Contract sprayers and the bigger farms round here keep asking us for a spraying drone that rides in a pickup and that one person can put to work. I want a folding spraying hexacopter with a 22 litre tank, so 22 kg of payload. With the tank full it should hover on 5.6 kW and stay up for 0.14 hours, a bit over eight minutes. It runs on the packs our customers already charge: two in series for 44.4 V, each 22 Ah, 206 x 90 x 66 mm and 2.65 kg. I need at least 6 L/min at the nozzles. If one motor dies, the others have to keep running.

Folded, it has to stand in a load bed 1.4 m square under a cover 0.9 m high. Open, everything that spins must stay inside a 3.2 m circle, because that's the clear ground we get on a headland. Two people lift it, so no more than 30 kg with batteries and an empty tank. One person should have it ready in five minutes, with gloves on and no tools. It lives in dust and its own spray mist, and gets set down hard on rough ground.

We'd build about 300 a year. I'm aiming for a works cost of 4,500 euros without batteries, so watch the tooling. We're a small plastics moulder with a machine shop. Our press takes parts up to half a metre long, and we have nobody to laminate shapes by hand. Anything hollow and big gets made outside.

---

## What a full tank asks of six rotors

I budget 24 kg with batteries, so take-off mass is 46 kg and each rotor lifts 46 x 9.81 / 6 = 75 N in hover. Two packs hold 44.4 V x 22 Ah = 977 Wh. Using 80% of that at 5.6 kW gives 0.14 h, with nothing to spare.

The other cases are:

- **Full thrust:** 190 N per rotor.
- **Hard landing:** 3 g with a full tank.
- **Dead motor:** its opposite is throttled back, so four rotors carry the weight.

## Fitting a 2.9 m aircraft into a 1.4 m bed

| Choice | Taken | Rejected, and why |
|---|---|---|
| Propeller | 36 in (914 mm) | 30 in: ideal hover power goes with 1/diameter, so 20% more. 40 in: rotors move out 102 mm, and the folded aircraft becomes about 0.9 m high or 1.49 m wide |
| Fold | Straight down | Sideways: an outer arm reaches 569 mm from its pivot, and the next hinge is only 464 mm away |
| Tank | Under the hub, between the legs | On top: 300 mm of tank over a 728 mm shell breaks the 0.9 m limit, and spills reach the electronics |
| Fold lock | Screwed sleeve | Over-centre latch: hook, pin and spring on every arm, and adjustment as it wears |
| Hub | Two flat plates with clamps | One large casting: a big die for 300 pieces a year |

Rotor centres lie 464 + 510 = 974 mm out. In a hexagon that is also the distance between neighbours, which leaves 60 mm between tips. The swept circle is 2 x (974 + 457) = 2,862 mm.

The hanging arms set the leg length. Their pivots are 643 mm above the floor and the arms with their nozzle bars reach about 580 mm down, which leaves about 60 mm.

## Arms that stay stiff through a joint

At full thrust the arm root sees 190 N x 0.874 m = 166 N m. I use 40 x 36 mm carbon tube. At the weakest section, through the 8 mm peg holes, that gives about 105 MPa before the notch effect, against 500 MPa for the stock. Stiffness decides the size. From the clamp's edge outward, the tube alone bends about 13 mm at full thrust, where 30 x 26 mm tube would bend 31 mm.

At the fold the moment is 190 N x 0.51 m = 97 N m. The pivot sits 27 mm under the tube's axis, so thrust drives the outer tube up into the roof of a moulded nose. The nose's tip is 76 mm from the pivot and takes 97 / 0.076 = 1.3 kN. The sleeve only has to stop the arm from dropping. It slides 69 mm and screws home over about the last five turns, on a 6 mm pitch that a gloved hand can start. A cone in the sleeve squeezes the nose before the sleeve's floor meets it, so wear is taken up by turning further.

## A hub made from flat sheet

Two 3 mm carbon plates stand 48 mm apart. Twelve identical die-cast clamp halves hold the arms between them. At 3,600 halves a year, one small die serves the cost aim.

Each leg splays 246 mm outward from hub to foot. Its share of the 49.5 kg take-off mass found in the check below is 121 N, or up to 30 N m at the hub and three times that in a hard landing. A square post between the plates above each leg lets both plates take that moment in their planes.

## Turning the propellers

| | Needed | Available |
|---|---|---|
| Torque in hover | 3.2 N m at 81 N, with 49.5 kg at take-off | 3.4 N m continuous |
| Torque at 190 N | 7.6 N m | 7.6 N m at 80 A |
| Current, all at full thrust | 6 x 80 = 480 A | Plug 500 A peak, packs 550 A |

The motor drives the blades directly, at 100 rpm/V. Two 6001 bearings carry its shaft, and a wave spring preloads them. Vanes in the bell draw air through the windings.

The blades swing on 8 mm shoulder screws held at both ends, in the hub and in a bridge plate. At 3,900 rpm each blade pulls with about 2.9 kN, an estimate still to be proved on a spin stand.

## What the main pieces are made of

| Pieces | Material | Process, and what it asks |
|---|---|---|
| Plates, deck | Carbon and epoxy sheet | Routed; flat outlines |
| Arms, legs, skids | Carbon and epoxy tube | Sawn and drilled; no laminating |
| Root clamps | Aluminium A380 | Die-cast; 2 degree draft |
| Hinge sockets, fittings, sleeves, blades, nozzle bars and stems, skid tees | PA6-GF30 | Moulded; draft, even walls, cored roots |
| Canopy, skirt | ABS | Moulded; 2.2 mm walls, 3 and 5 degree sides |
| Motor clamps, leg sockets, controller cases, leg posts | Aluminium 6061-T6 | Sawn extrusion, most then machined |
| Motor bases and bells, blade hubs | Aluminium 6061-T6 | Turned or milled |
| Tank | HDPE | Rotationally moulded outside; 3 mm wall, large radii, moulded-in brass inserts |
| Arm collars | EPDM | Moulded |
| Cap gasket, gap pads | EPDM, silicone | Laser-cut from sheet |

The cost aim favours moulded nylon for the hinge parts and blades, which repeat six times or more per aircraft. Both blade hands fit our press at about 430 mm long.

I buy the wound stators, magnets, bearings, pumps, nozzles, radar, camera and flight electronics.

## Liquid, leads and the fold

Two 5 L/min pumps feed eight 110-02 nozzles on four arms. At 0.35 MPa each nozzle passes 0.85 L/min, so the total is 6.8 L/min. The hoses run outside the arms in clips, with a loop under the hub for the 70 mm that raising an arm takes.

The motor leads run inside the tubes, below the cross posts, with slack at the fold. Each arm has its own 100 A fuse. There is no common motor fuse, because that would stop all six.

## Building it and getting back in

1. Bolt clamps, inner arms and leg posts between the plates, then fit the skirt and the leg sockets.
2. Fit legs and skids.
3. Dress the tank with its pumps and radar, and hang it from the legs on four M6 bolts.
4. Pin on the finished outer arms and draw their plugs into the open hub.
5. Fit the deck, flight controller and canopy, then the hoses and the battery case.

The battery case lifts out over the rear of the tank's well. With the battery out, the tank comes away after its four bolts, its hoses and the pump and sensor plugs.

## Check against the brief

The pieces add up to about 27.5 kg, not the 24 kg I budgeted. I use 49.5 kg at take-off where that is the worse case.

| Target | Verdict |
|---|---|
| 22 L, 22 kg | To be tested: the tank encloses about 22 L, with no margin for trapped air. Its volume below the filler has to be worked out before the mould is cut, then confirmed by filling |
| 5.6 kW hover | Missed: 5.6 x (49.5/46)^1.5 = 6.3 kW |
| 0.14 h loaded | Missed: about 0.125 h, or 7.5 minutes, until 3.5 kg comes off |
| Existing packs, 44.4 V | Voltage met: 2 x 22.2 V. Side by side in the tank's well they take 132 x 206 mm of a foam fence 133 x 206 mm inside, which has to be lengthened for tolerance and widened for swelling |
| 6 L/min | To be tested: 6.8 L/min by rating, before losses in hoses and anti-drip valves |
| Others run on if one motor dies | Met electrically. Four rotors give 760 N against 486 N of weight, but with a full tank each then needs about 4.8 N m, above its continuous 3.4, so the aircraft has to land at once. Control and motor heat on the way down are to be tested |
| 1.4 m square, 0.9 m high | Met: about 1.29 m even if opposite side arms hang at only 87 degrees, and 0.80 m to the antenna |
| 3.2 m circle | Met: 2.86 m |
| 30 kg | Not shown: about 27.5 kg leaves 2.5 kg for the missing motor stop and any lead or hose not yet counted. The weight list below and a weighing have to settle it |
| Five minutes, gloves, no tools | No tools needed; time with gloves on to be tested |
| Dust and mist | Not shown: the shell sheds spray but is not sealed, and the motors draw mist past open bearings. Sealed bearings and a coated power board have to go in, then be tested |
| Hard landings | Not shown: about 150 MPa at the leg's pin hole at 3 g on four legs, or 300 MPa on one skid. The notch effect can triple that, past the tube's 500 MPa, so the pin has to turn out of the bending plane before drop tests |
| 300 a year, 4,500 euros | Not costed. Flat sheet, stock tube, shared clamp halves and moulded repeat parts serve it, but a priced parts list with the moulds' share has to show it before tools are ordered |

A weight list of every piece, lead and hose has to find the 3.5 kg, starting with the aluminium at the six arm ends, some of which also cools the controllers. If it can't, a question for the buyer: may the aircraft take off with 18.5 kg of spray, which by the sums just keeps 5.6 kW and 0.14 h but needs a hover test at 46 kg to confirm it, or are 6.3 kW and 7.5 minutes with a full tank acceptable?

Weak spots that remain:

- At the heavier mass, hover takes about 3.2 N m of the motor's 3.4, and 190 N takes all of its 7.6. Torque and winding temperature have to be measured; if either fails, mass must come off or the motor grow.
- The battery plug is the only isolator. There is no stop button, and the radio disarms the motors. I don't accept this beside six 914 mm propellers: before release the aircraft needs a separate stop for all six motors that is worked from outside their 2.86 m circle and also holds them off from plugging in until the operator stands clear. It has to be tested, and no single fault in it may stop all six in flight. The model below doesn't yet have this stop, nor the 18.5 kg limit on spray that I ask the buyer about.
- The moulded blades and hinge sockets rest on hand sums, so they need spin and load tests before release, long enough to show fatigue and creep, with the nylon wet and warm.

design.py (build123d, millimetres) builds the pieces and their assembly, and ends with product, the parts list, where each made piece names the folder of its shop programs. Its other words: bodies: what moves as one, the first standing still; joins: how the copies of a body hold; joints: a tree, each at 0 in the pose drawn; stops: copies that meet at the end of a range; cables: drawn only; order: each copy with the way it comes from, and how far; show: about six seconds of the product at work; carries: the load of its use; yearly: how many are made in a year; spec: the ratings, loads, sizes and flows of such a product; drives: what moves each axis; tools: tool points with their payload; balances: it walks, flies, swims or balances. Part 1 of 4:

FILE: design.py
"""Folding crop-spraying hexacopter with a 22 litre tank, drawn with its arms folded."""

import math
from collections import defaultdict
from functools import cache

from build123d import *


CLEAR = {3: 3.4, 4: 4.5, 5: 5.5, 6: 6.6}  # clearance holes, ISO 273 medium
DRAFT, CAST_DRAFT, CLAMP_FILLET = 1, 2, 3.3

# Skeleton. An arm's own frame has X along its tube and Z upward in flight.
ARMS, ARM_Z = 6, 670
FOLD_R, FOLD_DROP, FOLD_RANGE = 464, 27, 100
FOLDS = (97, 87, 88, 98, 94, 99)  # how far each arm hangs
MOTOR_X = 510  # from the fold
TUBE_D, TUBE_BORE = 40, 36  # stock roll-wrapped tube
ROOT_R = 72

# Hub, all
PLATE_T = 3
LOWER_PLATE = [(150, 38), (132, 92), (96, 106), (36, 136)]  # a quarter of the outline
UPPER_PLATE = [(134, 34), (131, 87), (96, 99), (38, 133)]
PLATE_CORNER, LOWER_WINDOW, UPPER_WINDOW, HEAD_HOLE, GROMMET_SQUEEZE = 5, 44, 108, 8, 0.7
LOOM_HOLES, LOOM_HOLE_D, MAIN_LEAD_D = [(0, -72), (0, 72)], 22, 10.5  # 4 AWG silicone leads
SENSOR_WAYS = {"antenna": (5, -4, 3), "radar": (0, -5, 4), "meter": (-5, -4, 3)}  # place and diameter in the front grommet
PUMP_WAYS = {1: (3, 3, 2.5), -1: (-3, 3, 2.5), 0: (0, 3, 1.5)}  # plus, minus and speed lead, in both grommets
ROOT_MID, ROOT_PITCH, ROOT_W = 100.5, 22, 59.5
ROOT_H, ROOT_L, ROOT_GAP, ROOT_BOLT, ROOT_BOSS, ROOT_WALL, ROOT_LAND = 24, 57, 0.4, 24.5, 10, 2.5, 10
TUBE_PEG, PLATE_PEG, PEG_H = 8, 6, 2
BOARD_AF, BOARD_T, BOARD_LIFT, BOARD_POSTS = 102, 2.4, 10, (35, 20)
VOLTS, PEAK_AMPS, BATTERY_PAD_X, BATTERY_PAD_HOLE, PUMP_PAD_Y, MODULE_PAD_Y, PAD_PITCH = 44.4, 80, 10, 8, 48, 13, 4.6
DECK, DECK_T, DECK_LIFT = (80, 50), 2, 20
XT90, XT90_R, XT90_PINS, PLUG_GRIP, PLUG_BODY = (28, 21, 10.4), 39, (28, 10.9, 3.8), 8, 12  # Amass XT90 socket
MAIN_PLUG, MAIN_Y, MAIN_SCREWS, MAIN_FOOT = (40, 42, 20), 108, (-14, 4), 3  # QS12 socket
CONTROLLER, SIDE_UNIT, SIDE_UNIT_X = (46, 72, 18), (52, 36, 14), 84
SIGNAL_PLUG, SIGNAL_GRIP, PORT_PITCH = (8, 7, 6), 3, (8.5, 12)  # JST GH plugs in the flight controller's ends and sides

# Shell, about the hub's centre
SHELL_WALL, SHELL_CORNER, SHELL_EDGE = 2.2, 5, 3
SHELL_SIDE, SHELL_FACE, SHELL_NOSE = 161, 167, 170.5  # to the side face, the slanted arm faces and the nose
SHELL_EAR, SHELL_NOTCH, SHELL_SHOULDER_X = 38, (152, 47), 133
CANOPY_DRAFT, SKIRT_DRAFT = 3, 5
DOME_R, DOME_TOP, VALLEY_TOP, VALLEY_HALF, RIDGE_HALF = 530, 58, 49.5, 50, 65
CHIN_Y, CHIN_Z, CHIN_RAKE, JAW_HALF, JAW_Y, JAW_Z = -94, -50, 25, 55, -135, -60
SKIRT_WINDOW = [(133, 40), (131, 86), (92, 88), (88, 104.5), (34, 131)]  # the lower plate laps its whole edge
CHIN_RECESS, DRAIN_AT, DRAIN_D = (93, -107), (0, -150), 3
LIP_T, LIP_H, LIP_PLAY = 0.95, 2.5, 0.15  # the canopy laps over the skirt's tongue
SKIRT_SCREWS, SHELL_SCREWS = (144, 32), (120, 106)
BOSS_D, BOSS_PILOT, TOWER_D, TOWER_BORE, TOWER_FLOOR = 7.5, 2.8, 11.5, 7.5, 2.5
COLLAR_NECK, COLLAR_D, COLLAR_LIP, COLLAR_OUT, COLLAR_GROOVE, COLLAR_IN = 46, 56, 50, 5, 4.6, 2
CAMERA, CAMERA_Z, CAMERA_SCREWS, LAMP_X, LAMP_D, LEAD_HOLE = (102, 30, 25), -27, 15, 35, 18, 6
TAIL_LAMP, TAIL_Z = (30, 14, 6), -14
MAST_R, MAST_D, MAST_L, MAST_FOOT, MAST_BLOCK, MAST_CLAMP_L, ANTENNA = 246, 4, 92, 24, (12, 34), 10, (50, 13)

# Fold, about the tube's axis over the pivot
SOCKET_BACK, TUBE_END, FORK_BACK, NOSE_FROM, NOSE_TAPER, NOSE_END = -65, -12, -9, 20, 67, 76
SOCKET_D, NOSE_D, NOSE_TIP_D, NOSE_CUT, NEST_D, WIRE_WAY = 47, 48, 44.6, -8, 40.4, 35
NOSE_RUN_OUT, NOSE_BLEND, HEEL_RIB = 12, 2, (4.5, -17.5)
SOCKET_RIBS, RIB_H, RIB_W, SOCKET_POSTS = (-63.8, -46, -34), 0.9, 2, (-54, -25)
LUG_HALF, SADDLE_FROM, SADDLE_HALF, SADDLE_TOP, SADDLE_WALL, HEEL_PAD = 26, -2, 15, 26, 3.2, (-27, 5, 24.5)
LUG = [(SADDLE_FROM, 32), (SADDLE_FROM, 10), (-7, -9), (-21, -19), (-13, -41), (16, -41), (NOSE_FROM, -35), (NOSE_FROM, 32)]
POST_D, POST_L, POST_HOLE, POST_BOSS = 6.5, 50, 6.6, 11
THREAD_D, THREAD_PITCH, THREAD_FROM, THREAD_TURNS, THREAD_CREST = 52, 6, 38, 3, 1.2
COLLAR_END, SHELL_FROM, FITTING_BORE, FITTING_HALF, FITTING_BEVEL = 30, 27, 32.4, 20, (14, 3)
EYE_R, HEEL_REACH, CHEEK_T, KEEL_T, SHELL_RISE = 7.5, 23, 4.3, 5.4, -11
FITTING_SCREWS = (36, 64)
LINER_X, LINER_BORE, PIVOT_WASHER = (12, 70), 28, (POST_HOLE, 14, 0.8)
SLEEVE_D, SLEEVE_RIM, SLEEVE_RING, SLEEVE_L, SLEEVE_LIP, SLEEVE_REST = 58, 61, 47.5, 56, 41, 92
SLEEVE_SEAT, SLEEVE_DEPTH = 53, 54.5  # the cone squeezes the nose before the floor meets it
SLEEVE_BORE, SLEEVE_RELIEF, SLEEVE_THREAD, GROOVE_D, GROOVE_ROOT = 48.6, 53, (4, 35, 44), 52.6, 1.6
FLUTE_GROUPS, FLUTES, FLUTE_STEP, FLUTE_H = 4, 11, 5.5, 0.9
CLIP_R, CLIP_W, CLIP_T, CLIP_EYE = 292, 6, 2, 35

# Power unit, in the arm's frame
ARM_END, MOUNT_FROM, MOUNT_D, MOUNT_BORE, MOUNT_SLIT = 557, 461, 46, 40.1, 2
WING, EAR_HALF, FOOT_PAD, EARS_END = (9, 14), 6, (17, -34, -38.5), 523
PINCH_X, PINCH_Z = (468, 492, 516), -28.5
MOUNT_SLOTS, SLOT_SPAN, SLOT_W, MOUNT_HOLES, MOUNT_HOLE_Z = (479, 529), (-13, 0), 4, [(495, 3), (513, 3), (544, 5)], -7
CASE_X, CASE_HALF, CASE_TOP, CASE_CORNER, CASE_FLOOR, CASE_ROOM, TROUGH_D = (420, 555), 31, 34, 4, 25, (125, 46), 46.4
CASE_WELLS, CASE_WELL_Y, CASE_WELL_W, CASE_WELL_Z = ((425, 454), (479, 540)), 23.5, 9, 16
CASE_RIBS, RIB_PITCH, RIB_DEPTH = 6, 2.8, 0.6
CASE_SCREWS, LID_SCREW_X, CASE_SCREW_Y, LID_SCREW_DEPTH, SINK_R = (474, 545), 459, 27, 10, 4.5
LID_T, HOOD_X, HOOD_HALF, HOOD_TOP, HOOD_WALL = 5, (422, 453), 25, 56, 2
LEAD_X, LEAD_WAY, LEAD_PITCH, LEAD_PAD_HOLE, LAMP_PAD, ESC = 504, 18, 9, 3.6, 6, (121, 43, 1.6)
GAP_PAD_T, GROMMET_T, SUPPLY_D, SIGNAL_D = 1, 2, 5.5, 2.5  # 10 AWG supply leads
FERRULE = (16, LEAD_WAY - 0.05, 15.5)  # bore, outside, foot
BULLET_D, BULLET_SOCKET, BULLET_GRIP, BULLET_HOLE = 4, (5, 12.4), 10, 3.3  # 4 mm gold motor connectors
LID_POCKET, LID_BOSS = (478, 550, 2.5), 13

# Motor, from the top of the lid
BELL_D, RING_BORE, RING_Z = 104, 101, (9, 31)
STATOR_D, STATOR_BORE, STATOR_Z, SLOT_ROOT, TEETH, TOOTH_W, TOOTH_TIP, COIL_RISE = 96, 34, (13, 29), 70, 36, 3, 1.5, 3
MAGNETS, MAGNET_BORE = 42, 96.8
BEARING, BEARING_RACE, BEARING_Z, BEARING_SHOULDER = (12, 28, 8), 17.1, (5, 24), 24  # ball bearing 6001
BASE_D, BASE_FOOT, BASE_T, BASE_DISH, BASE_SHOULDER, BASE_PCD = 100, 53, 8, ((30, 3.5), 5.5), 38, 44
VENTS, VENT_R, VENT_SPOKE, VENT_CORNER, PHASE_R, PHASE_HOLE = 24, (35, 47), 3, 2.1, 41, 7
BELL_RIM, BELL_TOP, BELL_FLAT, BELL_SPIGOT, BELL_ROOM, BELL_BOSS, BELL_PCD = 41, 45, 60, 1.8, (97, 39), (38, 34), 29
BELL_GROOVES, GROOVE_W, GROOVE_DEPTH = (33, 35.6, 38.2), 1.2, 0.8
FAN_D, VANES, VANE_T, VANE_FILLET, OUTLET_ARC, OUTLET_END = 96.5, 6, 2, 4.5, 35, 25  # the bell is a fan that blows out through its rim
SHAFT_HEAD, SHAFT_HOLE = (16, 2), 14
BEARING_SEAT, JOURNAL_D, BELL_BORE, SHAFT_SEAT = 27.99, 12.005, 12, 12.035  # M7 and k5 for the bearings, a press fit in the bell
FLOAT_SEAT, WAVE_SPRING = 28.02, (22, 27.5, 1)  # the upper bearing slides in a G7 seat, on a wave spring

# Propeller, 36 inch
BOLT_R, BLADE_HOLE, ROOT_D, ROOT_T, NECK_L, STOW = 42, 8, 30, 12, 16, 93
HUB_T, HUB_WAIST, HUB_FILLET, STOP_R, STOP_AT, BRIDGE_T, SHIM = 10, (58, 34), 4.5, 3, 13, 5, (8.4, 24, 2)
HUB_WEB, BRIDGE_D, BRIDGE_RIB, NUT_WASHER = 7, 24, (13, 2), (6.4, 12, 1.6)
# span from the bolt, leading edge, trailing edge, pitch angle, thickness
BLADE = [(7, 11, -11, 0, 9), (24, 14.5, -15, 2, 9), (50, 17, -22, 14, 6.1), (90, 21, -37, 18, 5.2), (125, 23, -42, 16, 4.8),
         (180, 23, -35, 13, 4.3), (250, 22, -25, 10, 3.7), (320, 19, -20, 8, 3), (380, 15, -15, 7, 2.4), (415, 9, -9, 6.5, 1.8)]
BLADE_EDGE, CAMBER, ROOT_RUN_OUT = 0.8, 0.03, (40, 22, 2)  # where the root has faded into the blade, its width and thickness there
BLADE_BUSH = (8.03, 11, ROOT_T - 0.1)
CORING_R, CORING_W, CORING_END, CORING_FLOOR = 10, 2.8, (60, 6.6), (2.5, -0.3)  # grooves under the root
SHOULDER_SCREW, SHOULDER_HEAD, HEAD_SEAT = (7.97, 25, 11), (13, 5.5), (14, 5)  # ISO 7379 8 x 25: shoulder, its length, length of the M6 end
HOLDER_T, HOLDER_X, HOLDER_SLOT, HOLDER_GRIP, HOLDER_NOTCH = 20, (205, 240, 255, 255, 172, 235), (116, 16), 38, 9
HOLDER = [(65, 118), (-65, 118), (-69, 50), (-62, 30), (-40, 22), (-6, 15), (-6, -15), (-16, -15), (-30, -27), (-51, -38), (-46, -55), (-24, -64), (40, -60), (66, -34), (72, 50)]

# Nozzle bars
SPRAY_ARMS, BAR_TURNS = (1, 2, 4, 5), (30, -18, 14, 12)
STEM_X, STEM_FOOT, STEM_SCREWS, STEM_L, STEM_KNEE, STEM_D, STEM_WALL = 495, (46, 34, 3.5), (16, 12), 100, 38, (24, 19, 17), 2.2
STEM_RINGS, STEM_RING = (22, 36), (3, 0.8)
BAR_HALF, BAR_SWEEP, BAR_W, BAR_T, BAR_WALL, BAR_HUB, BAR_TONGUE, BAR_HOLE = 116, 26, 18, 12, 2.2, 22, (9, 5), 5.2
NOZZLE_VALVE, NOZZLE_CAP, BAR_TEE_X, BAR_TEE_LUG = 26, 49, 18, (7, BAR_W / 2, 14)

# Landing gear
LEG_D, LEG_BORE, LEG_X, LEG_Y, LEG_SPLAY, LEG_INSET = 25, 21, 108, (-55, 67), 21.5, 6
LEG_SOCKET_D, LEG_SOCKET_L, LEG_LUG, LEG_SCREW, LEG_PIN = 31, 34, (39, 8.4), (3, 13.3), 23
LEG_POST, LEG_POST_WALL, LEG_POST_CORNER = 35, 2, 4
LEG_TIE_AT, TIE = 75, (4, 1.2, 6)
SKID_D, SKID_BORE, SKID_L, SKID_Y, CUSHION_D, CUSHION_L, CUSHION_Y = 20, 16, 500, 6, 35, 88, (-186, 6, 198)
TEE_H, TEE_SEAT, TEE_RING, TEE_L, TEE_PIN, PIN_HOLE = 48, 14, 26, 32, 34, 4.1
TANK_CLAMP_AT, TANK_CLAMP_L, TANK_FOOT, TANK_SCREW_Y = 261, 14, (24, 4.5, 8, 29), 22

# Tank
TANK_WALL, TANK_EDGE, TANK_TOP = 3, 12, 484
# height, half width, front, back, corner
TANK = [(185, 35, -25, 45, 10), (298, 150, -138, 138, 28), (365, 192, -186, 166, 52), (TANK_TOP, 162, -178, 156, 34)]
WELL, WELL_Y, WELL_Z, WELL_DRAFT = (230, 260), -8, 455, 10
FILLER_AT, FILLER_TILT, NECK_D, NECK_PITCH, NECK_H, MOUTH_D, SPOUT_D, SPOUT_L = (0, -260, 517), 18, 100, 3, 19, 80, 112, 165
SPOUT_CHIN, CHIN_SLOPE, SPOUT_WEB = (0, -180, 362), 34, (112, 478, 22)
CAP_D, CAP_T, CAP_H, CAP_RIBS = 106, 2.5, 22, 18
CAP_BORE, CAP_RUN_OUT, NECK_LEAD = 96.8, 5, 6  # the plain ends of the M100 x 3 thread
BEAD_D, BEAD_W, BEAD_H = 90, 0.8, 1  # the neck's sealing bead
GASKET, GASKET_T = (CAP_BORE + 0.2, 84, 2), 1.7  # as cut, and its thickness under the cap
VENT_AT, VENT_D, TETHER_AT = (-17, 17), 6, (-9, -28)
INSERTS = {4: (7, 11, 10), 6: (10, 15, 19)}  # blind moulded-in inserts: across the hexagon, length, diameter of the buried flange
INSERT_FLANGE, OUTLET_STEM, SEAL_FLANGE, STRAINER_L = 4, 18, 2, 60
BASKET = (72, 60, 70, 1.2)  # top, bottom, depth, wall
OUTLET_AT, OUTLET_HOLE, OUTLET_DROP, SUCTION_FALL, METER_AT, SUCTION_TEE_AT = (0, 12), 22, 34, 22, 68, 128
PUMP_AT, PUMP_SCREWS, PUMP_AXIS = (78, 26), [(x, y) for x in (-28, 28) for y in (28, 64)], 28
SPLITTER_AT = (204, 2, 335)
RADAR, RADAR_AT, RADAR_SCREWS = (68, 68, 20), (0, -225, 318), (20, 16)
BRACKET_W, BRACKET_T, BRACKET_FLANGE, BRACKET_SCREWS, BRACKET_WINDOW = 62, 2, 32, (13, 15), (28, 8, 26)
PACK, PACK_X = (66, 206, 90), 33.5  # six cells, 22 Ah
TRAY_T, FENCE_T, FENCE_H = 4, 4, 18
COVER, COVER_WALL, COVER_ZIP, COVER_BEVEL, COVER_NOTCH = (212, 246), 5, 40, (14, 20), (80, 72)  # two pressed foam shells without their cloth
ZIP_W, ZIP_T, ZIP_CHAIN, ZIP_INSET, HANDLE = 12, 0.8, 4, 2, (130, 64, 20, 2)
STRAP_W, STRAP_T, STRAP_Y, LOOP_X, LOOP_PITCH = 50, 1.5, -2.5, 133, 67


def sin(angle):
    return math.sin(math.radians(angle))


def cos(angle):
    return math.cos(math.radians(angle))


def tan(angle):
    return math.tan(math.radians(angle))


def polar(radius, angle):
    return radius * cos(angle), radius * sin(angle)


def four(x, y):
    return [(x, y), (-x, y), (-x, -y), (x, -y)]


def mirrored(quarter):
    """A whole outline from its first quarter, anticlockwise."""
    half = quarter + [(-x, y) for x, y in reversed(quarter)]
    return half + [(-x, -y) for x, y in half]


X, Y, Z = Vector(1, 0, 0), Vector(0, 1, 0), Vector(0, 0, 1)
SKIRT_FLOOR = -ROOT_H - PLATE_T
BOARD_Z = -ROOT_H + BOARD_LIFT
DECK_Z = BOARD_Z + BOARD_T + DECK_LIFT
LID_TOP = CASE_TOP + LID_T
CASE_MID = sum(CASE_X) / 2
ESC_Z = CASE_FLOOR + GAP_PAD_T
BLADE_Z = BELL_TOP + HUB_T + SHIM[2] + ROOT_T / 2
BRIDGE_Z = 2 * BLADE_Z - BELL_TOP - HUB_T
SLEEVE_LOCKED = NOSE_END - SLEEVE_SEAT
LOCK_TURN = 360 * (SLEEVE_REST - SLEEVE_LOCKED) / THREAD_PITCH
LEG_REACH = (ARM_Z + SKIRT_FLOOR - CUSHION_D / 2) / cos(LEG_SPLAY)
LEG_L = math.floor(10 * (LEG_REACH - TEE_SEAT - LEG_INSET)) / 10
COVER_H = TRAY_T + PACK[2] + COVER_WALL
SHELL_PLAN = mirrored([(SHELL_SIDE, SHELL_EAR), SHELL_NOTCH, (SHELL_SHOULDER_X, (SHELL_FACE - SHELL_SHOULDER_X * cos(60)) / sin(60)),
                       ((SHELL_FACE - SHELL_NOSE * sin(60)) / cos(60), SHELL_NOSE)])
ARM_ANGLES = [360 / ARMS * k for k in range(ARMS)]
ROOT_STATIONS = (-ROOT_PITCH, 0, ROOT_PITCH)
ROOT_PEGS = [(-ROOT_PITCH / 2, 0), (ROOT_PITCH / 2, 0)]
ROOT_BOLTS, CLAMP_BOLTS, PEG_HOLES = ([((ROOT_MID + r) * cos(a) - t * sin(a), (ROOT_MID + r) * sin(a) + t * cos(a)) for a in ARM_ANGLES for r, t in points]
                                      for points in (four(ROOT_PITCH, ROOT_BOLT), [(0, -ROOT_BOLT), (0, ROOT_BOLT)], ROOT_PEGS))
LEG_POSTS = [(side * (LEG_X + LEG_SCREW[0]), y) for side in (1, -1) for y in LEG_Y]
LEG_SCREWS = [(x + u, y + v) for x, y in LEG_POSTS for u, v in four(LEG_SCREW[1], LEG_SCREW[1])]
SUPPLY_SCREWS = [(0, MAIN_Y + y) for y in MAIN_SCREWS]
BASE_SCREWS = [polar(BASE_PCD / 2, 45 + 90 * i) for i in range(4)]
BELL_SCREWS = [polar(BELL_PCD / 2, 45 + 90 * i) for i in range(4)]
PHASES = [polar(PHASE_R, 180 + i * 360 / VENTS) for i in (-1, 0, 1)]
CASE_BOLTS = [(x, y) for x in CASE_SCREWS for y in (-CASE_SCREW_Y, CASE_SCREW_Y)]
LID_SCREWS = [(LID_SCREW_X, y) for y in (-CASE_SCREW_Y, CASE_SCREW_Y)]
STOP_POST = (BOLT_R - (ROOT_D / 2 + STOP_R) * sin(STOW) + STOP_AT * cos(STOW), (ROOT_D / 2 + STOP_R) * cos(STOW) + STOP_AT * sin(STOW))

HUB = Pos(0, 0, ARM_Z)
NOSE_WALL = Pos(0, -SHELL_NOSE, 0) * Rot(90 + SKIRT_DRAFT, 0, 0) * Pos(0, CAMERA_Z, 0)
TAIL_WALL = Rot(0, 0, 180) * Pos(0, -SHELL_NOSE, 0) * Rot(90 + SKIRT_DRAFT, 0, 0) * Pos(0, TAIL_Z, 0)
FILLER = Pos(FILLER_AT) * Rot(FILLER_TILT, 0, 0)
CHIN = Pos(SPOUT_CHIN) * Rot(180 - CHIN_SLOPE, 0, 0)
BRACKET_KNEE = Pos(0, (SPOUT_CHIN[1] - RADAR_AT[1] - BRACKET_T * sin(CHIN_SLOPE)) / cos(CHIN_SLOPE), 0)
LEGS = [Pos(side * LEG_X, y, ARM_Z + SKIRT_FLOOR) * Rot(0, 0, 90 - 90 * side) * Rot(0, -LEG_SPLAY, 0) for side in (1, -1) for y in LEG_Y]
TANK_CLAMPS = [leg * Pos(0, 0, -TANK_CLAMP_AT) * Rot(180 * (i < 2), 0, 0) for i, leg in enumerate(LEGS)]


def pump_seat(edge, along):
    """A frame on the front (2) or rear (3) slope of the sump: Y up the slope, Z out of the tank."""
    foot, head = (Vector(0, level[edge], level[0]) for level in TANK[:2])
    up = (head - foot).normalized()
    across = X if edge == 2 else -X
    return Location(Plane(foot + up * along, across, across.cross(up)))


PUMPS = [pump_seat(edge, along) for edge, along in zip((2, 3), PUMP_AT)]
FRONT_LEAN = math.degrees(math.atan2(TANK[3][2] - TANK[2][2], TANK_TOP - TANK[2][0]))
TANK_FRONT = Pos(0, TANK[3][2], TANK_TOP) * Rot(90 - FRONT_LEAN, 0, 0)
SEATS = {  # the tank's M4 inserts, Z outward
    "loops": [Pos(x, y + STRAP_Y, TANK_TOP) for x, y in four(LOOP_X, LOOP_PITCH / 2)],
    "pumps": [pump * Pos(x, y) for pump in PUMPS for x, y in PUMP_SCREWS],
    "radar": [CHIN * BRACKET_KNEE * Pos(side * BRACKET_SCREWS[0], BRACKET_SCREWS[1]) for side in (-1, 1)],
    "spare": [place for side in (-1, 1) for place in (Pos(side * 52, -158, TANK_TOP), TANK_FRONT * Pos(side * 86, -18))],
}
CLAMP_SEATS = [clamp * Pos(-TANK_FOOT[0], TANK_SCREW_Y) * Rot(0, 90, 0) for clamp in TANK_CLAMPS]


def spot(frame, *point):
    """A point of a frame, in the frame's parent."""
    return (frame * Pos(*point)).position if point else frame.position


def heading(frame, way):
    return spot(frame, way) - spot(frame)


def outline(points, on=Plane.XY, corner=0):
    with BuildSketch(on) as sketch:
        Polygon(*points, align=None)
        if corner:
            fillet(sketch.vertices(), corner)
    return sketch.sketch


def pad(width, height, on=Plane.XY, corner=0):
    return outline(four(width / 2, height / 2), on, corner)


def blend(radius):
    """Rounds the inside corners of the sketch in hand."""
    offset(amount=radius)
    offset(amount=-radius)


def turn(profile, axis=Axis.Z, mode=Mode.ADD):
    """Revolves (radius, z) about Z, or (x, radius) about X."""
    revolve(outline(profile, Plane.XZ), axis, mode=mode)


def turned(profile):
    """A solid of (x, radius) about X."""
    return Solid.revolve(outline(profile, Plane.XZ).face(), 360, Axis.X)


def rod(at, way, d, length, mode=Mode.ADD):
    add(Solid.make_cylinder(d / 2, length, Plane(at, z_dir=way)), mode=mode)


def hole(at, way, d, depth):
    rod(at, way, d, depth, Mode.SUBTRACT)


def holes(points, z, d, depth):
    """A pattern of holes from height z downward."""
    add([Solid.make_cylinder(d / 2, depth, Plane((x, y, z - depth))) for x, y in points], mode=Mode.SUBTRACT)


def block(x, y, z, mode=Mode.ADD):
    add(Solid.make_box(x[1] - x[0], y[1] - y[0], z[1] - z[0], Plane((x[0], y[0], z[0]))), mode=mode)


def both(half):
    return -half, half


# Hub


def make_lower_plate():
    with BuildPart() as plate:
        with BuildSketch():
            add(outline(mirrored(LOWER_PLATE), corner=PLATE_CORNER))
            Circle(LOWER_WINDOW / 2, mode=Mode.SUBTRACT)
            for points, d in ((LOOM_HOLES, LOOM_HOLE_D), (ROOT_BOLTS + CLAMP_BOLTS + LEG_SCREWS, CLEAR[4]), (PEG_HOLES, PLATE_PEG),
                              (four(*SKIRT_SCREWS) + four(*BOARD_POSTS) + SUPPLY_SCREWS, CLEAR[3])):
                with Locations(*points):
                    Circle(d / 2, mode=Mode.SUBTRACT)
        extrude(amount=PLATE_T)
    return plate.part


def make_upper_plate():
    with BuildPart() as plate:
        with BuildSketch():
            add(outline(mirrored(UPPER_PLATE), corner=PLATE_CORNER))
            Circle(UPPER_WINDOW / 2, mode=Mode.SUBTRACT)
            for points, d in ((ROOT_BOLTS + LEG_SCREWS, CLEAR[4]), (CLAMP_BOLTS, HEAD_HOLE), (PEG_HOLES, PLATE_PEG)):
                with Locations(*points):
                    Circle(d / 2, mode=Mode.SUBTRACT)
        extrude(amount=PLATE_T)
    return plate.part


def make_avionics_deck():
    with BuildPart() as deck:
        extrude(pad(*DECK, corner=PLATE_CORNER), DECK_T)
        holes(four(*BOARD_POSTS), DECK_T, CLEAR[3], DECK_T)
    return deck.part


def peg(at, way, d, sunk):
    """A drafted peg for a drilled hole of d, rooted sunk below the face that it stands on."""
    root = d / 2 - 0.03
    return Solid.make_cone(root + sunk * tan(CAST_DRAFT), root - PEG_H * tan(CAST_DRAFT), PEG_H + sunk, Plane(Vector(at) - way * sunk, z_dir=way))


@cache
def root_clamp_cores():
    """The tube's bed and the bolt holes, all drawn toward the split."""
    with BuildPart() as cores:
        rod((-ROOT_L, 0, 0), X, TUBE_D, 2 * ROOT_L)
        for x in ROOT_STATIONS:
            for y in both(ROOT_BOLT):
                add(Solid.make_cone(CLEAR[4] / 2 - 0.1 + ROOT_H * tan(CAST_DRAFT), CLEAR[4] / 2 - 0.1, ROOT_H, Plane((x, y, 0))))
    return cores.part


def make_root_clamp():
    """Half of a ribbed saddle. One peg enters the tube and two the plate: they clock the arm and carry its shear."""
    split_face, height = Plane.XY.offset(ROOT_GAP), ROOT_H - ROOT_GAP
    lean = height * tan(CAST_DRAFT)
    with BuildPart() as clamp:
        with BuildSketch(Plane.YZ):
            Circle(TUBE_D / 2 + ROOT_WALL)
            Polygon((ROOT_LAND, 0), (ROOT_LAND / 2, ROOT_H), (-ROOT_LAND / 2, ROOT_H), (-ROOT_LAND, 0), align=None)
        extrude(amount=ROOT_L, both=True)
        extrude(pad(ROOT_L, 2 * TUBE_D, split_face), ROOT_H, taper=CAST_DRAFT, mode=Mode.INTERSECT)
        for x in ROOT_STATIONS:
            extrude(pad(ROOT_WALL + 2 * lean, ROOT_W, Plane((x, 0, ROOT_GAP))), height, taper=CAST_DRAFT)
            for y in both(ROOT_BOLT):
                add(Solid.make_cone(ROOT_BOSS / 2, ROOT_BOSS / 2 - lean, height, Plane((x, y, ROOT_GAP))))
        add(root_clamp_cores(), mode=Mode.SUBTRACT)
        add([peg((0, 0, TUBE_D / 2), -Z, TUBE_PEG, 1), *(peg((x, y, ROOT_H), Z, PLATE_PEG, 1) for x, y in ROOT_PEGS)])
    return clamp.part


def make_leg_post():
    """Stands between the plates over a leg's socket, so that both take the leg's moment in their planes"""
    with BuildPart() as post:
        with BuildSketch():
            RectangleRounded(LEG_POST, LEG_POST, LEG_POST_CORNER)
            RectangleRounded(*[LEG_POST - 2 * LEG_POST_WALL] * 2, LEG_POST_CORNER - LEG_POST_WALL, mode=Mode.SUBTRACT)
        extrude(amount=2 * ROOT_H)
    return post.part


BOARD_OUTLINE = [polar(BOARD_AF / 2 / cos(30), a + 30) for a in ARM_ANGLES]


def socket_pins(angle):
    return [tuple(spot(Rot(0, 0, angle), XT90_PINS[0], y, 0))[:2] for y in both(XT90_PINS[1] / 2)]


def make_power_board():
    with BuildPart() as board:
        extrude(outline(BOARD_OUTLINE), BOARD_T)
        holes(four(*BOARD_POSTS), BOARD_T, 3.2, BOARD_T)
        holes([(x, 0) for x in both(BATTERY_PAD_X)], BOARD_T, BATTERY_PAD_HOLE, BOARD_T)
        holes([pin for angle in ARM_ANGLES for pin in socket_pins(angle)], BOARD_T, XT90_PINS[2], BOARD_T)
    return board.part


def shell_plan(z, inset):
    """The shell's outline at height z, drawn in by inset."""
    with BuildSketch(Plane.XY.offset(z)) as plan:
        Polygon(*SHELL_PLAN, align=None)
        if inset:
            offset(amount=-inset, kind=Kind.INTERSECTION)
        fillet(plan.vertices(), SHELL_CORNER)
    return plan.sketch


def shell_sides(z, draft, wall):
    with BuildPart() as sides:
        loft([shell_plan(0, wall), shell_plan(z, wall + abs(z) * tan(draft))], ruled=True)
    return sides.part


def dome(wall):
    """Two crowned wings with a valley between them, swept from nose to tail."""
    centre = DOME_TOP - DOME_R

    def crown(x, top):
        return x, centre + math.sqrt((top - centre - wall) ** 2 - x * x)

    reach, shift = SHELL_SIDE + 10, wall * tan(15)
    with BuildPart() as roof:
        with BuildSketch(Plane.XZ) as section:
            with BuildLine():
                valley = ThreePointArc(crown(-VALLEY_HALF - shift, VALLEY_TOP), crown(0, VALLEY_TOP), crown(VALLEY_HALF + shift, VALLEY_TOP))
                for side in (-1, 1):
                    wing = ThreePointArc(*(crown(side * x, DOME_TOP) for x in (RIDGE_HALF + shift, reach * 0.7, reach)))
                    Line(valley @ (side > 0), wing @ 0)
                    Polyline(wing @ 1, (side * reach, -50), (0, -50))
            make_face()
            fillet([v for v in section.vertices() if 0 < abs(v.X) < reach - 1], 12)
        revolve(section.sketch.rotate(Axis((0, 0, centre), X), -25), Axis((0, 0, centre), X), 50)
    return roof.part


@cache
def canopy_skin(wall):
    with BuildPart() as skin:
        add(shell_sides(DOME_TOP + 2, CANOPY_DRAFT, wall))
        add(dome(wall), mode=Mode.INTERSECT)
        roof = max(skin.faces().filter_by(GeomType.PLANE), key=lambda f: f.area)
        tops = [f for f in skin.faces() if f != roof and f.normal_at().Z > 0.5]
        rim = [e for e in skin.edges() if sum(e in f.edges() for f in tops) == 1]
        if not wall:
            fillet(rim, SHELL_EDGE)
    return skin.part


def shell_band(outer, inner, height):
    """A band that stands on the parting, between two insets."""
    with BuildPart() as band:
        extrude(shell_plan(0, outer), height)
        extrude(shell_plan(0, inner), height, mode=Mode.SUBTRACT)
    return band.part


def arm_entries():
    for angle in ARM_ANGLES:
        hole(polar(SHELL_SIDE - 9, angle), polar(1, angle), COLLAR_NECK, 25)


def make_canopy():
    with BuildPart() as canopy:
        add(canopy_skin(0))
        add(canopy_skin(SHELL_WALL), mode=Mode.SUBTRACT)
        add(shell_band(SHELL_WALL - LIP_T - LIP_PLAY, 2 * SHELL_WALL, LIP_H + LIP_PLAY), mode=Mode.SUBTRACT)
        for x, y in four(*SHELL_SCREWS):
            height = DOME_TOP - DOME_R + math.sqrt((DOME_R - SHELL_WALL / 2) ** 2 - x * x - y * y) - SHELL_WALL / 4
            with Locations((x, y)):
                Cone(BOSS_D / 2, BOSS_D / 2 + height * tan(DRAFT), height, align=(Align.CENTER, Align.CENTER, Align.MIN))
                Cone(BOSS_PILOT / 2 + 0.15, BOSS_PILOT / 2 - 0.15, height - 1, align=(Align.CENTER, Align.CENTER, Align.MIN), mode=Mode.SUBTRACT)
        arm_entries()
    return canopy.part


@cache
def skirt_skin(wall):
    """A shallow tray, with a deeper chin under the front arms and a jaw under the camera."""
    floor, far = SKIRT_FLOOR - SHELL_WALL + wall, SHELL_NOSE + 10
    rake = CHIN_Y - wall * (1 - sin(CHIN_RAKE)) / cos(CHIN_RAKE)
    side = [(far, 0), (far, floor), (rake, floor), (rake + (CHIN_Z + wall - floor) * tan(CHIN_RAKE), CHIN_Z + wall), (-far, CHIN_Z + wall), (-far, 0)]
    with BuildPart() as skin:
        extrude(outline(side, Plane.YZ), far, both=True)
        jaw = [(x * (JAW_HALF - wall), y) for x, y in ((1, JAW_Y - wall), (-1, JAW_Y - wall), (-1, -far), (1, -far))]
        extrude(outline(jaw, Plane.XY.offset(CHIN_Z + wall)), JAW_Z - CHIN_Z, taper=SKIRT_DRAFT)
        half, wall_y = CHIN_RECESS[0] + wall, CHIN_RECESS[1] - wall
        extrude(outline([(half, wall_y), (half, 0), (-half, 0), (-half, wall_y)], Plane.XY.offset(floor)), JAW_Z, taper=-SKIRT_DRAFT, mode=Mode.SUBTRACT)
        add(shell_sides(JAW_Z - 2, SKIRT_DRAFT, wall), mode=Mode.INTERSECT)
    return skin.part


def skirt_window():
    rear = SKIRT_WINDOW + [(-x, y) for x, y in reversed(SKIRT_WINDOW)]
    front = [(x, -y) for x, y in SKIRT_WINDOW[:-1]]
    return rear + [(-x, y) for x, y in front] + front[::-1]


@cache
def skirt_moulding():
    with BuildPart() as skirt:
        add(skirt_skin(0))
        add(skirt_skin(SHELL_WALL), mode=Mode.SUBTRACT)
        add(shell_band(SHELL_WALL - LIP_T, SHELL_WALL, LIP_H))
        extrude(outline(skirt_window(), Plane.XY.offset(SKIRT_FLOOR + 1), 3), -SHELL_WALL - 2, mode=Mode.SUBTRACT)
        holes([DRAIN_AT], JAW_Z + SHELL_WALL, DRAIN_D, SHELL_WALL)
        for x, y in four(*SHELL_SCREWS):
            depth = -(SKIRT_FLOOR if y > 0 else CHIN_Z + SHELL_WALL) + SHELL_WALL / 2
            with Locations((x, y)):
                Cone(TOWER_D / 2 + depth * tan(DRAFT), TOWER_D / 2, depth, align=(Align.CENTER, Align.CENTER, Align.MAX))
            with Locations((x, y, -TOWER_FLOOR)):
                Cone(TOWER_BORE / 2 + depth * tan(DRAFT), TOWER_BORE / 2, depth, align=(Align.CENTER, Align.CENTER, Align.MAX), mode=Mode.SUBTRACT)
        holes(four(*SHELL_SCREWS), 0, 3.8, TOWER_FLOOR)
        holes(four(*SKIRT_SCREWS), SKIRT_FLOOR, CLEAR[3], SHELL_WALL)
        arm_entries()
    return skirt.part


SKIRT_HOLES = [(NOSE_WALL * Pos(x, 0), CLEAR[3]) for x in both(CAMERA_SCREWS)] + [(NOSE_WALL, LEAD_HOLE), (TAIL_WALL, LEAD_HOLE)]


def make_skirt():
    with BuildPart() as skirt:
        add(skirt_moulding())
        for place, d in SKIRT_HOLES:
            hole(spot(place, Z), heading(place, -Z), d, SHELL_WALL + 2)
    return skirt.part


def make_arm_collar():
    bore, neck, lip = TUBE_D / 2 - 0.35, COLLAR_NECK / 2, COLLAR_LIP / 2
    with BuildPart() as collar:
        with BuildSketch(Plane.XZ):
            with BuildLine():
                back = Polyline((0, COLLAR_D / 2), (0, neck), (-COLLAR_GROOVE, neck), (-COLLAR_GROOVE, lip), (-COLLAR_GROOVE - COLLAR_IN, lip - 0.5),
                                (-COLLAR_GROOVE - COLLAR_IN, bore), (COLLAR_OUT, bore), (COLLAR_OUT, neck))
                RadiusArc(back @ 1, back @ 0, -COLLAR_OUT - 0.1)
            make_face()
        revolve(axis=Axis.X)
    return collar.part


MAST_EAR = (TUBE_D / 2 + 7, 4.5, 1.6)  # the pinch screw's place, an ear's thickness, half the slit


def mast_clamp_section():
    reach, ear, slit = MAST_EAR
    with BuildSketch(Plane.YZ) as section:
        Circle(MOUNT_D / 2)
        Rectangle(*MAST_BLOCK, align=(Align.CENTER, Align.MIN))
        Rectangle(reach + 4, 2 * (ear + slit), align=(Align.MAX, Align.CENTER))
        blend(CLAMP_FILLET)
        Circle(TUBE_D / 2, mode=Mode.SUBTRACT)
        Rectangle(reach + 5, 2 * slit, align=(Align.MAX, Align.CENTER), mode=Mode.SUBTRACT)
    return section.sketch


def make_mast_clamp():
    reach, ear, slit = MAST_EAR
    with BuildPart() as clamp:
        extrude(mast_clamp_section(), MAST_CLAMP_L / 2, both=True)
        holes([(0, 0)], MAST_BLOCK[1], MAST_D + 0.1, MAST_BLOCK[1] - MAST_FOOT)
        holes([(0, -reach)], ear + slit, CLEAR[3], ear)
        holes([(0, -reach)], -slit, 3, ear)
    return clamp.part


def make_mast():
    with BuildPart() as mast:
        rod((0, 0, 0), Z, MAST_D, MAST_L)
    return mast.part


# Arms and folds


def tube(d, bore, start, end, axis=X):
    rod(axis * start, axis, d, end - start)
    hole(axis * start, axis, bore, end - start)


def make_inner_tube():
    with BuildPart() as part:
        tube(TUBE_D, TUBE_BORE, ROOT_R - FOLD_R, TUBE_END)
        for x in SOCKET_POSTS:
            hole((x, -TUBE_D, 0), Y, POST_HOLE, 2 * TUBE_D)
        holes([(ROOT_MID - FOLD_R, 0)], TUBE_D, TUBE_PEG, 2 * TUBE_D)
    return part.part


def make_outer_tube():
    with BuildPart() as part:
        tube(TUBE_D, TUBE_BORE, COLLAR_END, ARM_END)
        for x in FITTING_SCREWS:
            hole((x, 0, 0), -Z, CLEAR[4], TUBE_D)
        hole((LEAD_X, 0, 0), Z, LEAD_WAY, TUBE_D)
    return part.part


def helix(start, turns, outer, land, inner):
    """A 60 degree thread about X with a flat of width land at its outer diameter, half a turn to a solid."""
    flank = (outer - inner) / 2 * tan(30)
    ridge = Face(Wire.make_polygon([(inner / 2, 0, -land / 2 - flank), (outer / 2, 0, -land / 2), (outer / 2, 0, land / 2), (inner / 2, 0, land / 2 + flank)]))
    half = Solid.sweep(ridge, Wire([Edge.make_helix(THREAD_PITCH, THREAD_PITCH / 2, outer / 2)]), is_frenet=True)
    return [Rot(0, 90, 0) * Pos(0, 0, start + i * THREAD_PITCH / 2) * Rot(0, 0, 90 + 180 * i) * half for i in range(round(2 * turns))]


@cache
def threaded_nose():
    """The round that the socket's nose and the fitting's shell share."""
    with BuildPart() as nose:
        turn([(0, 0), (0, NOSE_D / 2), (NOSE_TAPER, NOSE_D / 2), (NOSE_END, NOSE_TIP_D / 2), (NOSE_END, 0)], Axis.X)
        for piece in helix(THREAD_FROM, THREAD_TURNS, THREAD_D, THREAD_CREST, NOSE_D - 1):
            add(piece)
    return nose.part


SADDLE = [(0, SADDLE_TOP + SADDLE_HALF * tan(DRAFT)), *[(side * y, z) for side in (-1, 1) for y, z in [(SADDLE_HALF, SADDLE_TOP), (LUG_HALF, 10), (LUG_HALF, -2 * FOLD_DROP)][::-side]]]
HEEL_STOPS = [(0, both(HEEL_PAD[1])), *((HEEL_RIB[1], sorted([side * (FITTING_HALF - HEEL_RIB[0]), side * (FITTING_HALF + 1)])) for side in (-1, 1))]  # one in the middle and one for each cheek of the fitting


@cache
def fork_room():
    """The nest for the outer tube, open downward between the lugs, with the pockets that keep the walls even."""
    nest, depth, wall = NEST_D / 2, 60, SADDLE_WALL

    def gap(*top):
        """A section that widens downward from its right-hand upper corners."""
        half = [*top, (nest + depth * tan(DRAFT / 2), -depth)]
        return half + [(-y, z) for y, z in half[::-1]]

    with BuildPart() as behind:
        extrude(outline(gap((nest, 0)), Plane.YZ.offset(HEEL_PAD[0] - 1)), FORK_BACK - wall - HEEL_PAD[0] + 1, dir=X)
        split(bisect_by=Plane((FORK_BACK - wall, 0, -HEEL_PAD[2]), z_dir=(-cos(DRAFT), 0, -sin(DRAFT))))
        hole((SOCKET_BACK, 0, 0), X, SOCKET_D, -SOCKET_BACK)
        for end, span in HEEL_STOPS:
            block((HEEL_PAD[0], end), span, (-HEEL_PAD[2], 0), Mode.SUBTRACT)
    with BuildPart() as room:
        with BuildSketch(Plane.YZ.offset(FORK_BACK - 2)):
            Circle(nest)
            Polygon(*gap((nest, 0))[::-1], align=None)
        extrude(amount=NOSE_END - FORK_BACK + 22)
        split(bisect_by=Plane((FORK_BACK, 0, -FOLD_DROP), z_dir=(cos(DRAFT), 0, -sin(DRAFT))))
        extrude(outline(gap((nest + HEEL_PAD[2] * tan(DRAFT / 2), -HEEL_PAD[2])), Plane.YZ), HEEL_PAD[0] - 1, dir=X)
        add(behind.part)
        with BuildPart(mode=Mode.PRIVATE) as saddle:
            extrude(pad(NOSE_FROM - SADDLE_FROM - 2 * wall, 2 * nest - 0.1, Plane(((NOSE_FROM + SADDLE_FROM) / 2, 0, 0))), SADDLE_TOP - wall, taper=DRAFT)
            extrude(outline([(y - math.copysign(wall, y) * bool(y), z - wall / 2) for y, z in SADDLE], Plane.YZ), NOSE_FROM, both=True, mode=Mode.INTERSECT)
        add(saddle.part)
        with BuildSketch(Plane.XZ) as relief:
            Polygon((NOSE_FROM + 0.5, NOSE_CUT), (NOSE_FROM + 0.5, -depth), (NOSE_END + 20, -depth), (NOSE_END + 20, NOSE_CUT), align=None)
            fillet(relief.vertices().sort_by_distance((0, 0, 0))[0], NOSE_RUN_OUT)
        extrude(amount=THREAD_D / 2 + 4, both=True)
    return room.part


@cache
def socket_bore():
    """The inner tube's seat, whose taper holds the epoxy, and the way for the leads."""
    seat, start = TUBE_D / 2 + 0.05, SOCKET_BACK - 20
    return turned([(start, 0), (start, seat + (TUBE_END - start) * tan(DRAFT / 2)), (TUBE_END, seat), (TUBE_END, WIRE_WAY / 2 + 0.1), (FORK_BACK + 2, WIRE_WAY / 2), (FORK_BACK + 2, 0)])

def make_hinge_socket():
    barrel = SOCKET_D / 2
    ribs = [point for x in SOCKET_RIBS for point in ((x - RIB_W / 2, barrel), (x - RIB_W / 4, barrel + RIB_H), (x + RIB_W / 4, barrel + RIB_H), (x + RIB_W / 2, barrel))]
    with BuildPart() as socket:
        extrude(outline(LUG, Plane.XZ, 3), LUG_HALF, both=True, taper=DRAFT)
        extrude(outline(SADDLE, Plane.YZ), 2 * NOSE_FROM, both=True, mode=Mode.INTERSECT)
        add(threaded_nose())
        turn([(SOCKET_BACK, 0), (SOCKET_BACK, barrel), *ribs, (1, barrel), (1, 0)], Axis.X)
        for angle in (-50, 50):
            with Locations(Rot(angle, 0, 0) * Pos((SOCKET_RIBS[0] + SADDLE_FROM + 1) / 2, 0, barrel - 0.3) * Rot(45, 0, 0)):
                Box(SADDLE_FROM + 1 - SOCKET_RIBS[0], 1.4, 1.4)
        block((HEEL_PAD[0], 0), both(FITTING_HALF + 1), (-HEEL_PAD[2], NOSE_CUT))
        turn([(NOSE_FROM - 1, 0), (NOSE_FROM - 1, NOSE_D / 2 + 0.8 * NOSE_BLEND), (NOSE_FROM + 2 * NOSE_BLEND, NOSE_D / 2 - 0.05), (NOSE_FROM + 2 * NOSE_BLEND, 0)], Axis.X)
        for x in SOCKET_POSTS:
            rod((x, -LUG_HALF, 0), Y, POST_BOSS, 2 * LUG_HALF)
        with BuildSketch(Plane.XZ):
            with Locations(*[(x, 0) for x in SOCKET_POSTS], (0, -FOLD_DROP)):
                Circle(POST_HOLE / 2)
        extrude(amount=LUG_HALF + 1, both=True, mode=Mode.SUBTRACT)
        add([fork_room(), socket_bore()], mode=Mode.SUBTRACT)
    return socket.part


def about_pivot(x, z):
    """Where a point beside the socket, taken from the pivot, lies on the fitting when the arm is right down."""
    return x * cos(FOLD_RANGE) - z * sin(FOLD_RANGE), x * sin(FOLD_RANGE) + z * cos(FOLD_RANGE) - FOLD_DROP


@cache
def fitting_bore():
    start = -20
    return turned([(start, 0), (start, FITTING_BORE / 2 + (COLLAR_END - start) * tan(DRAFT)), (COLLAR_END, FITTING_BORE / 2), (COLLAR_END, 0)])


@cache
def tube_room():
    """All that lies over the cradle, beyond the collar's drafted end."""
    with BuildPart() as room:
        rod((SHELL_FROM, 0, 0), X, TUBE_D + 0.2, NOSE_END)
        block((SHELL_FROM, SHELL_FROM + NOSE_END), both(TUBE_D + 5), (SHELL_RISE, TUBE_D))
        split(bisect_by=Plane((COLLAR_END, 0, -TUBE_D / 2), z_dir=(cos(DRAFT), 0, sin(DRAFT))))
    return room.part


@cache
def fitting_moulding():
    """A collar and a cradle for the tube's end, on three cheeks that carry the pivot and the heel."""
    tube_r, stop, depth = TUBE_D / 2, FOLD_DROP - HEEL_PAD[2], 2 * FOLD_DROP
    heel = [about_pivot(-2, stop), about_pivot(-HEEL_REACH, stop), about_pivot(-HEEL_REACH + 1, stop - 5), (NOSE_FROM + 1, -NOSE_D / 2 + 0.5),
            (SHELL_FROM + 1, -NOSE_D / 2 + 0.5), (COLLAR_END, SHELL_RISE - 1), (COLLAR_END, 0), (0, 0), (0, -FOLD_DROP)]
    lean = depth * tan(DRAFT / 2)
    with BuildPart() as cheeks:
        with BuildSketch(Plane.XZ) as side:
            add(outline(heel))
            with Locations((0, -FOLD_DROP)):
                Circle(EYE_R)
        extrude(amount=FITTING_HALF + 1, both=True)
        with BuildSketch(Plane.YZ):
            for left, right in ((-FITTING_HALF, CHEEK_T - FITTING_HALF), both(KEEL_T / 2), (FITTING_HALF - CHEEK_T, FITTING_HALF)):
                add(outline([(right, 0), (left, 0), (left + lean, -depth), (right - lean, -depth)]))
        extrude(amount=depth, both=True, mode=Mode.INTERSECT)
        turn([(SLEEVE_LOCKED - 4, depth), (SLEEVE_LOCKED - 2, NOSE_D / 2 - 0.2), (NOSE_END, NOSE_D / 2 - 0.2), (NOSE_END, depth)], Axis.X, Mode.SUBTRACT)
    with BuildPart() as fitting:
        add(threaded_nose())
        extrude(outline([(y * (FITTING_HALF + z * tan(DRAFT / 2)), z) for y, z in ((1, SHELL_RISE), (-1, SHELL_RISE), (-1, -depth), (1, -depth))], Plane.YZ),
                NOSE_END, dir=X, mode=Mode.INTERSECT)
        split(bisect_by=Plane((SHELL_FROM, 0, SHELL_RISE), z_dir=(cos(DRAFT), 0, sin(DRAFT))))
        rod((0, 0, 0), X, TUBE_D - 0.2, COLLAR_END)
        add(cheeks.part)
        extrude(outline([(0, FITTING_BEVEL[1]), (FITTING_BEVEL[0], tube_r + 1), (0, tube_r + 1)], Plane.XZ), TUBE_D, both=True, mode=Mode.SUBTRACT)
        add([fitting_bore(), tube_room()], mode=Mode.SUBTRACT)
    return fitting.part


FITTING_SINK = NOSE_D / 2 - 0.5  # the countersunk heads lie under the sleeve's thread


def make_pivot_fitting():
    with BuildPart() as fitting:
        add(fitting_moulding())
        hole((0, -FITTING_HALF, -FOLD_DROP), Y, POST_HOLE, 2 * FITTING_HALF)
        for x in FITTING_SCREWS:
            hole((x, 0, -TUBE_BORE / 2), -Z, CLEAR[4], 10)
            with Locations((x, 0, -FITTING_SINK - 1)):
                Cone(5.5, 2, 3.5, align=(Align.CENTER, Align.CENTER, Align.MIN), mode=Mode.SUBTRACT)
    return fitting.part


LINER = [(LINER_X[0], FITTING_BORE / 2 - 0.55), (LINER_X[0] + 0.5, FITTING_BORE / 2 - 0.05), (COLLAR_END, FITTING_BORE / 2 - 0.05),
         (COLLAR_END, TUBE_BORE / 2 - 0.1), (LINER_X[1], TUBE_BORE / 2 - 0.1)]


def make_tube_liner():
    """Carries the bending from the fitting's collar into the tube, and takes the fitting's screws"""
    with BuildPart() as liner:
        turn([*LINER, (LINER_X[1], LINER_BORE / 2), (LINER_X[0] + 1, LINER_BORE / 2), (LINER_X[0], LINER_BORE / 2 + 1)], Axis.X)
        holes([(x, 0) for x in FITTING_SCREWS], 0, 4, TUBE_D)
    return liner.part


@cache
def sleeve_blank():
    body, rim = SLEEVE_D / 2, SLEEVE_RIM / 2
    with BuildPart() as blank:
        turn([(0, 0), (0, rim - 0.6), (0.6, rim), (2.4, rim), (3.4, body), (SLEEVE_RING - 1.6, body), (SLEEVE_RING - 1, rim - 0.4), (SLEEVE_RING, rim - 0.4),
              (SLEEVE_RING + 1, body - 0.6), (SLEEVE_L, SLEEVE_LIP / 2 + 4), (SLEEVE_L, 0)], Axis.X)
        flute = extrude(outline([(-1.4, body - 0.3), (1.4, body - 0.3), (0.2, body + FLUTE_H), (-0.2, body + FLUTE_H)], Plane.YZ.offset(2)), SLEEVE_RING - 2.6, mode=Mode.PRIVATE)
        add([flute.rotate(Axis.X, 360 / FLUTE_GROUPS * group + FLUTE_STEP * (i - FLUTES // 2)) for group in range(FLUTE_GROUPS) for i in range(FLUTES)])
    return blank.part


def cone_radius(depth):
    """The sleeve's seat, which matches the taper of the nose."""
    return NOSE_TIP_D / 2 + 0.04 + (SLEEVE_SEAT - depth) * (NOSE_D - NOSE_TIP_D) / 2 / (NOSE_END - NOSE_TAPER)


SLEEVE_INSIDE = [(0, SLEEVE_RELIEF / 2), (SLEEVE_THREAD[0] - 2, SLEEVE_RELIEF / 2), (SLEEVE_THREAD[0], SLEEVE_BORE / 2), (SLEEVE_THREAD[1], SLEEVE_BORE / 2),
                 (SLEEVE_THREAD[1], SLEEVE_RELIEF / 2), (SLEEVE_THREAD[2], SLEEVE_RELIEF / 2), (SLEEVE_THREAD[2], cone_radius(SLEEVE_THREAD[2])),
                 (SLEEVE_DEPTH, cone_radius(SLEEVE_DEPTH)), (SLEEVE_DEPTH, SLEEVE_LIP / 2), (SLEEVE_L, SLEEVE_LIP / 2)]
GROOVE_FROM = (THREAD_FROM - SLEEVE_LOCKED) % THREAD_PITCH - THREAD_PITCH


def make_lock_sleeve():
    with BuildPart() as sleeve:
        add(sleeve_blank())
        turn([(0, 0), *SLEEVE_INSIDE, (SLEEVE_L, 0)], Axis.X, Mode.SUBTRACT)
        for piece in helix(GROOVE_FROM, 7.5, GROOVE_D, GROOVE_ROOT, SLEEVE_BORE - 1):
            add(piece, mode=Mode.SUBTRACT)
    return sleeve.part


# Power units


def motor_clamp_section():
    with BuildSketch(Plane.YZ) as section:
        Circle(MOUNT_D / 2)
        with Locations((0, WING[0])):
            Rectangle(2 * CASE_HALF, WING[1] - WING[0], align=(Align.CENTER, Align.MIN))
        Rectangle(2 * EAR_HALF, -FOOT_PAD[1], align=(Align.CENTER, Align.MAX))
        with Locations((0, FOOT_PAD[1])):
            Rectangle(2 * FOOT_PAD[0], FOOT_PAD[1] - FOOT_PAD[2], align=(Align.CENTER, Align.MAX))
        Circle(MOUNT_BORE / 2, mode=Mode.SUBTRACT)
    return section.sketch


STEM_BOLTS = [(STEM_X + x, y) for x, y in four(*STEM_SCREWS)]


def make_motor_clamp():
    with BuildPart() as clamp:
        extrude(Pos(MOUNT_FROM, 0, 0) * motor_clamp_section(), ARM_END - MOUNT_FROM)
        block((EARS_END, ARM_END), both(CASE_HALF), (FOOT_PAD[2], -MOUNT_D / 2), Mode.SUBTRACT)
        block((MOUNT_FROM, ARM_END), both(MOUNT_SLIT / 2), (FOOT_PAD[2], 0), Mode.SUBTRACT)
        with BuildSketch(Plane.XZ):
            with Locations(*[(x, sum(SLOT_SPAN) / 2) for x in MOUNT_SLOTS]):
                SlotCenterToCenter(SLOT_SPAN[1] - SLOT_SPAN[0], SLOT_W, rotation=90)
            for x, d in MOUNT_HOLES:
                with Locations((x, MOUNT_HOLE_Z)):
                    Circle(d / 2)
        extrude(amount=CASE_HALF, both=True, mode=Mode.SUBTRACT)
        for x in PINCH_X:
            hole((x, 0, PINCH_Z), Y, CLEAR[3], EAR_HALF)
            hole((x, 0, PINCH_Z), -Y, 3, EAR_HALF)
        holes(CASE_BOLTS, WING[1], CLEAR[3], WING[1] - WING[0])
        holes(STEM_BOLTS, FOOT_PAD[1], 3, FOOT_PAD[1] - FOOT_PAD[2])
        hole((LEAD_X, 0, 0), Z, LEAD_WAY, MOUNT_D)
    return clamp.part


def case_section():
    with BuildSketch(Plane.YZ) as section:
        with Locations((0, (WING[1] + CASE_TOP) / 2)):
            Rectangle(2 * CASE_HALF, CASE_TOP - WING[1])
            with GridLocations(2 * CASE_HALF, RIB_PITCH, 2, CASE_RIBS):
                Rectangle(2 * RIB_DEPTH, RIB_PITCH / 2, mode=Mode.SUBTRACT)
        Circle(TROUGH_D / 2, mode=Mode.SUBTRACT)
    return section.sketch


def case_plan(z):
    return pad(CASE_X[1] - CASE_X[0], 2 * CASE_HALF, Plane((CASE_MID, 0, z)), CASE_CORNER)


def case_room():
    return pad(*CASE_ROOM, Plane((CASE_MID, 0, CASE_FLOOR)), CASE_CORNER + 0.5)


def case_wells():
    """Deeper pockets beside the trough, between the screws."""
    with BuildSketch(Plane.XY.offset(CASE_WELL_Z)) as wells:
        for start, end in CASE_WELLS:
            with Locations(*[((start + end) / 2, y) for y in both(CASE_WELL_Y)]):
                SlotOverall(end - start, CASE_WELL_W)
    return wells.sketch


def make_controller_case():
    with BuildPart() as case:
        extrude(Pos(CASE_X[0], 0, 0) * case_section(), CASE_X[1] - CASE_X[0])
        extrude(case_plan(0), CASE_TOP, mode=Mode.INTERSECT)
        extrude(case_room(), CASE_TOP, mode=Mode.SUBTRACT)
        extrude(case_wells(), CASE_TOP, mode=Mode.SUBTRACT)
        holes(CASE_BOLTS, CASE_TOP, CLEAR[3], CASE_TOP)
        holes(LID_SCREWS, CASE_TOP, 3, LID_SCREW_DEPTH)
        hole((LEAD_X, 0, 0), Z, LEAD_WAY, CASE_TOP)
    return case.part


def hood_plan(z, wall):
    return pad(HOOD_X[1] - HOOD_X[0] - 2 * wall, 2 * (HOOD_HALF - wall), Plane((sum(HOOD_X) / 2, 0, z)), CASE_CORNER + 0.5)


def lid_pocket():
    """Thins the lid's underside between the bosses of the motor screws and the phase bushes."""
    start, end, _ = LID_POCKET
    with BuildSketch(Plane.XY.offset(CASE_TOP)) as pocket:
        with Locations(((start + end) / 2, 0)):
            Rectangle(end - start, 2 * BASE_SCREWS[0][1] - LID_BOSS)
        with Locations((MOTOR_X, 0)):
            Rectangle(2 * BASE_SCREWS[0][0] - LID_BOSS, CASE_ROOM[1])
        fillet(pocket.vertices(), CASE_CORNER + 0.5)
    return pocket.sketch


def make_controller_lid():
    with BuildPart() as lid:
        extrude(case_plan(CASE_TOP), LID_T)
        extrude(hood_plan(LID_TOP, 0), HOOD_TOP - LID_TOP)
        chamfer(lid.edges().group_by(Axis.Z)[-1], 1)
        extrude(hood_plan(CASE_TOP, HOOD_WALL), HOOD_TOP - HOOD_WALL - CASE_TOP, mode=Mode.SUBTRACT)
        extrude(lid_pocket(), LID_POCKET[2], mode=Mode.SUBTRACT)
        holes(CASE_BOLTS, LID_TOP, 3, LID_T)
        holes(LID_SCREWS, LID_TOP, CLEAR[3], LID_T)
        holes([(MOTOR_X + x, y) for x, y in PHASES], LID_TOP, PHASE_HOLE, LID_T)
        with Locations(*[Pos(MOTOR_X + x, y, CASE_TOP) * Rot(180, 0, 0) for x, y in BASE_SCREWS]):
            CounterSinkHole(CLEAR[4] / 2, SINK_R, LID_T, 90)
    return lid.part


def make_controller_board():
    with BuildPart() as board:
        extrude(pad(*ESC[:2]), ESC[2])
        holes([(LEAD_X - CASE_MID, y) for y in both(LEAD_PITCH / 2)], ESC[2], LEAD_PAD_HOLE, ESC[2])
        holes([(MOTOR_X - CASE_MID + x, y) for x, y in PHASES], ESC[2], BULLET_HOLE, ESC[2])
    return board.part


FERRULE_OUTSIDE = [(FERRULE[1] / 2 - 0.4, FERRULE[2]), (FERRULE[1] / 2, FERRULE[2] + 0.4), (FERRULE[1] / 2, TROUGH_D / 2)]
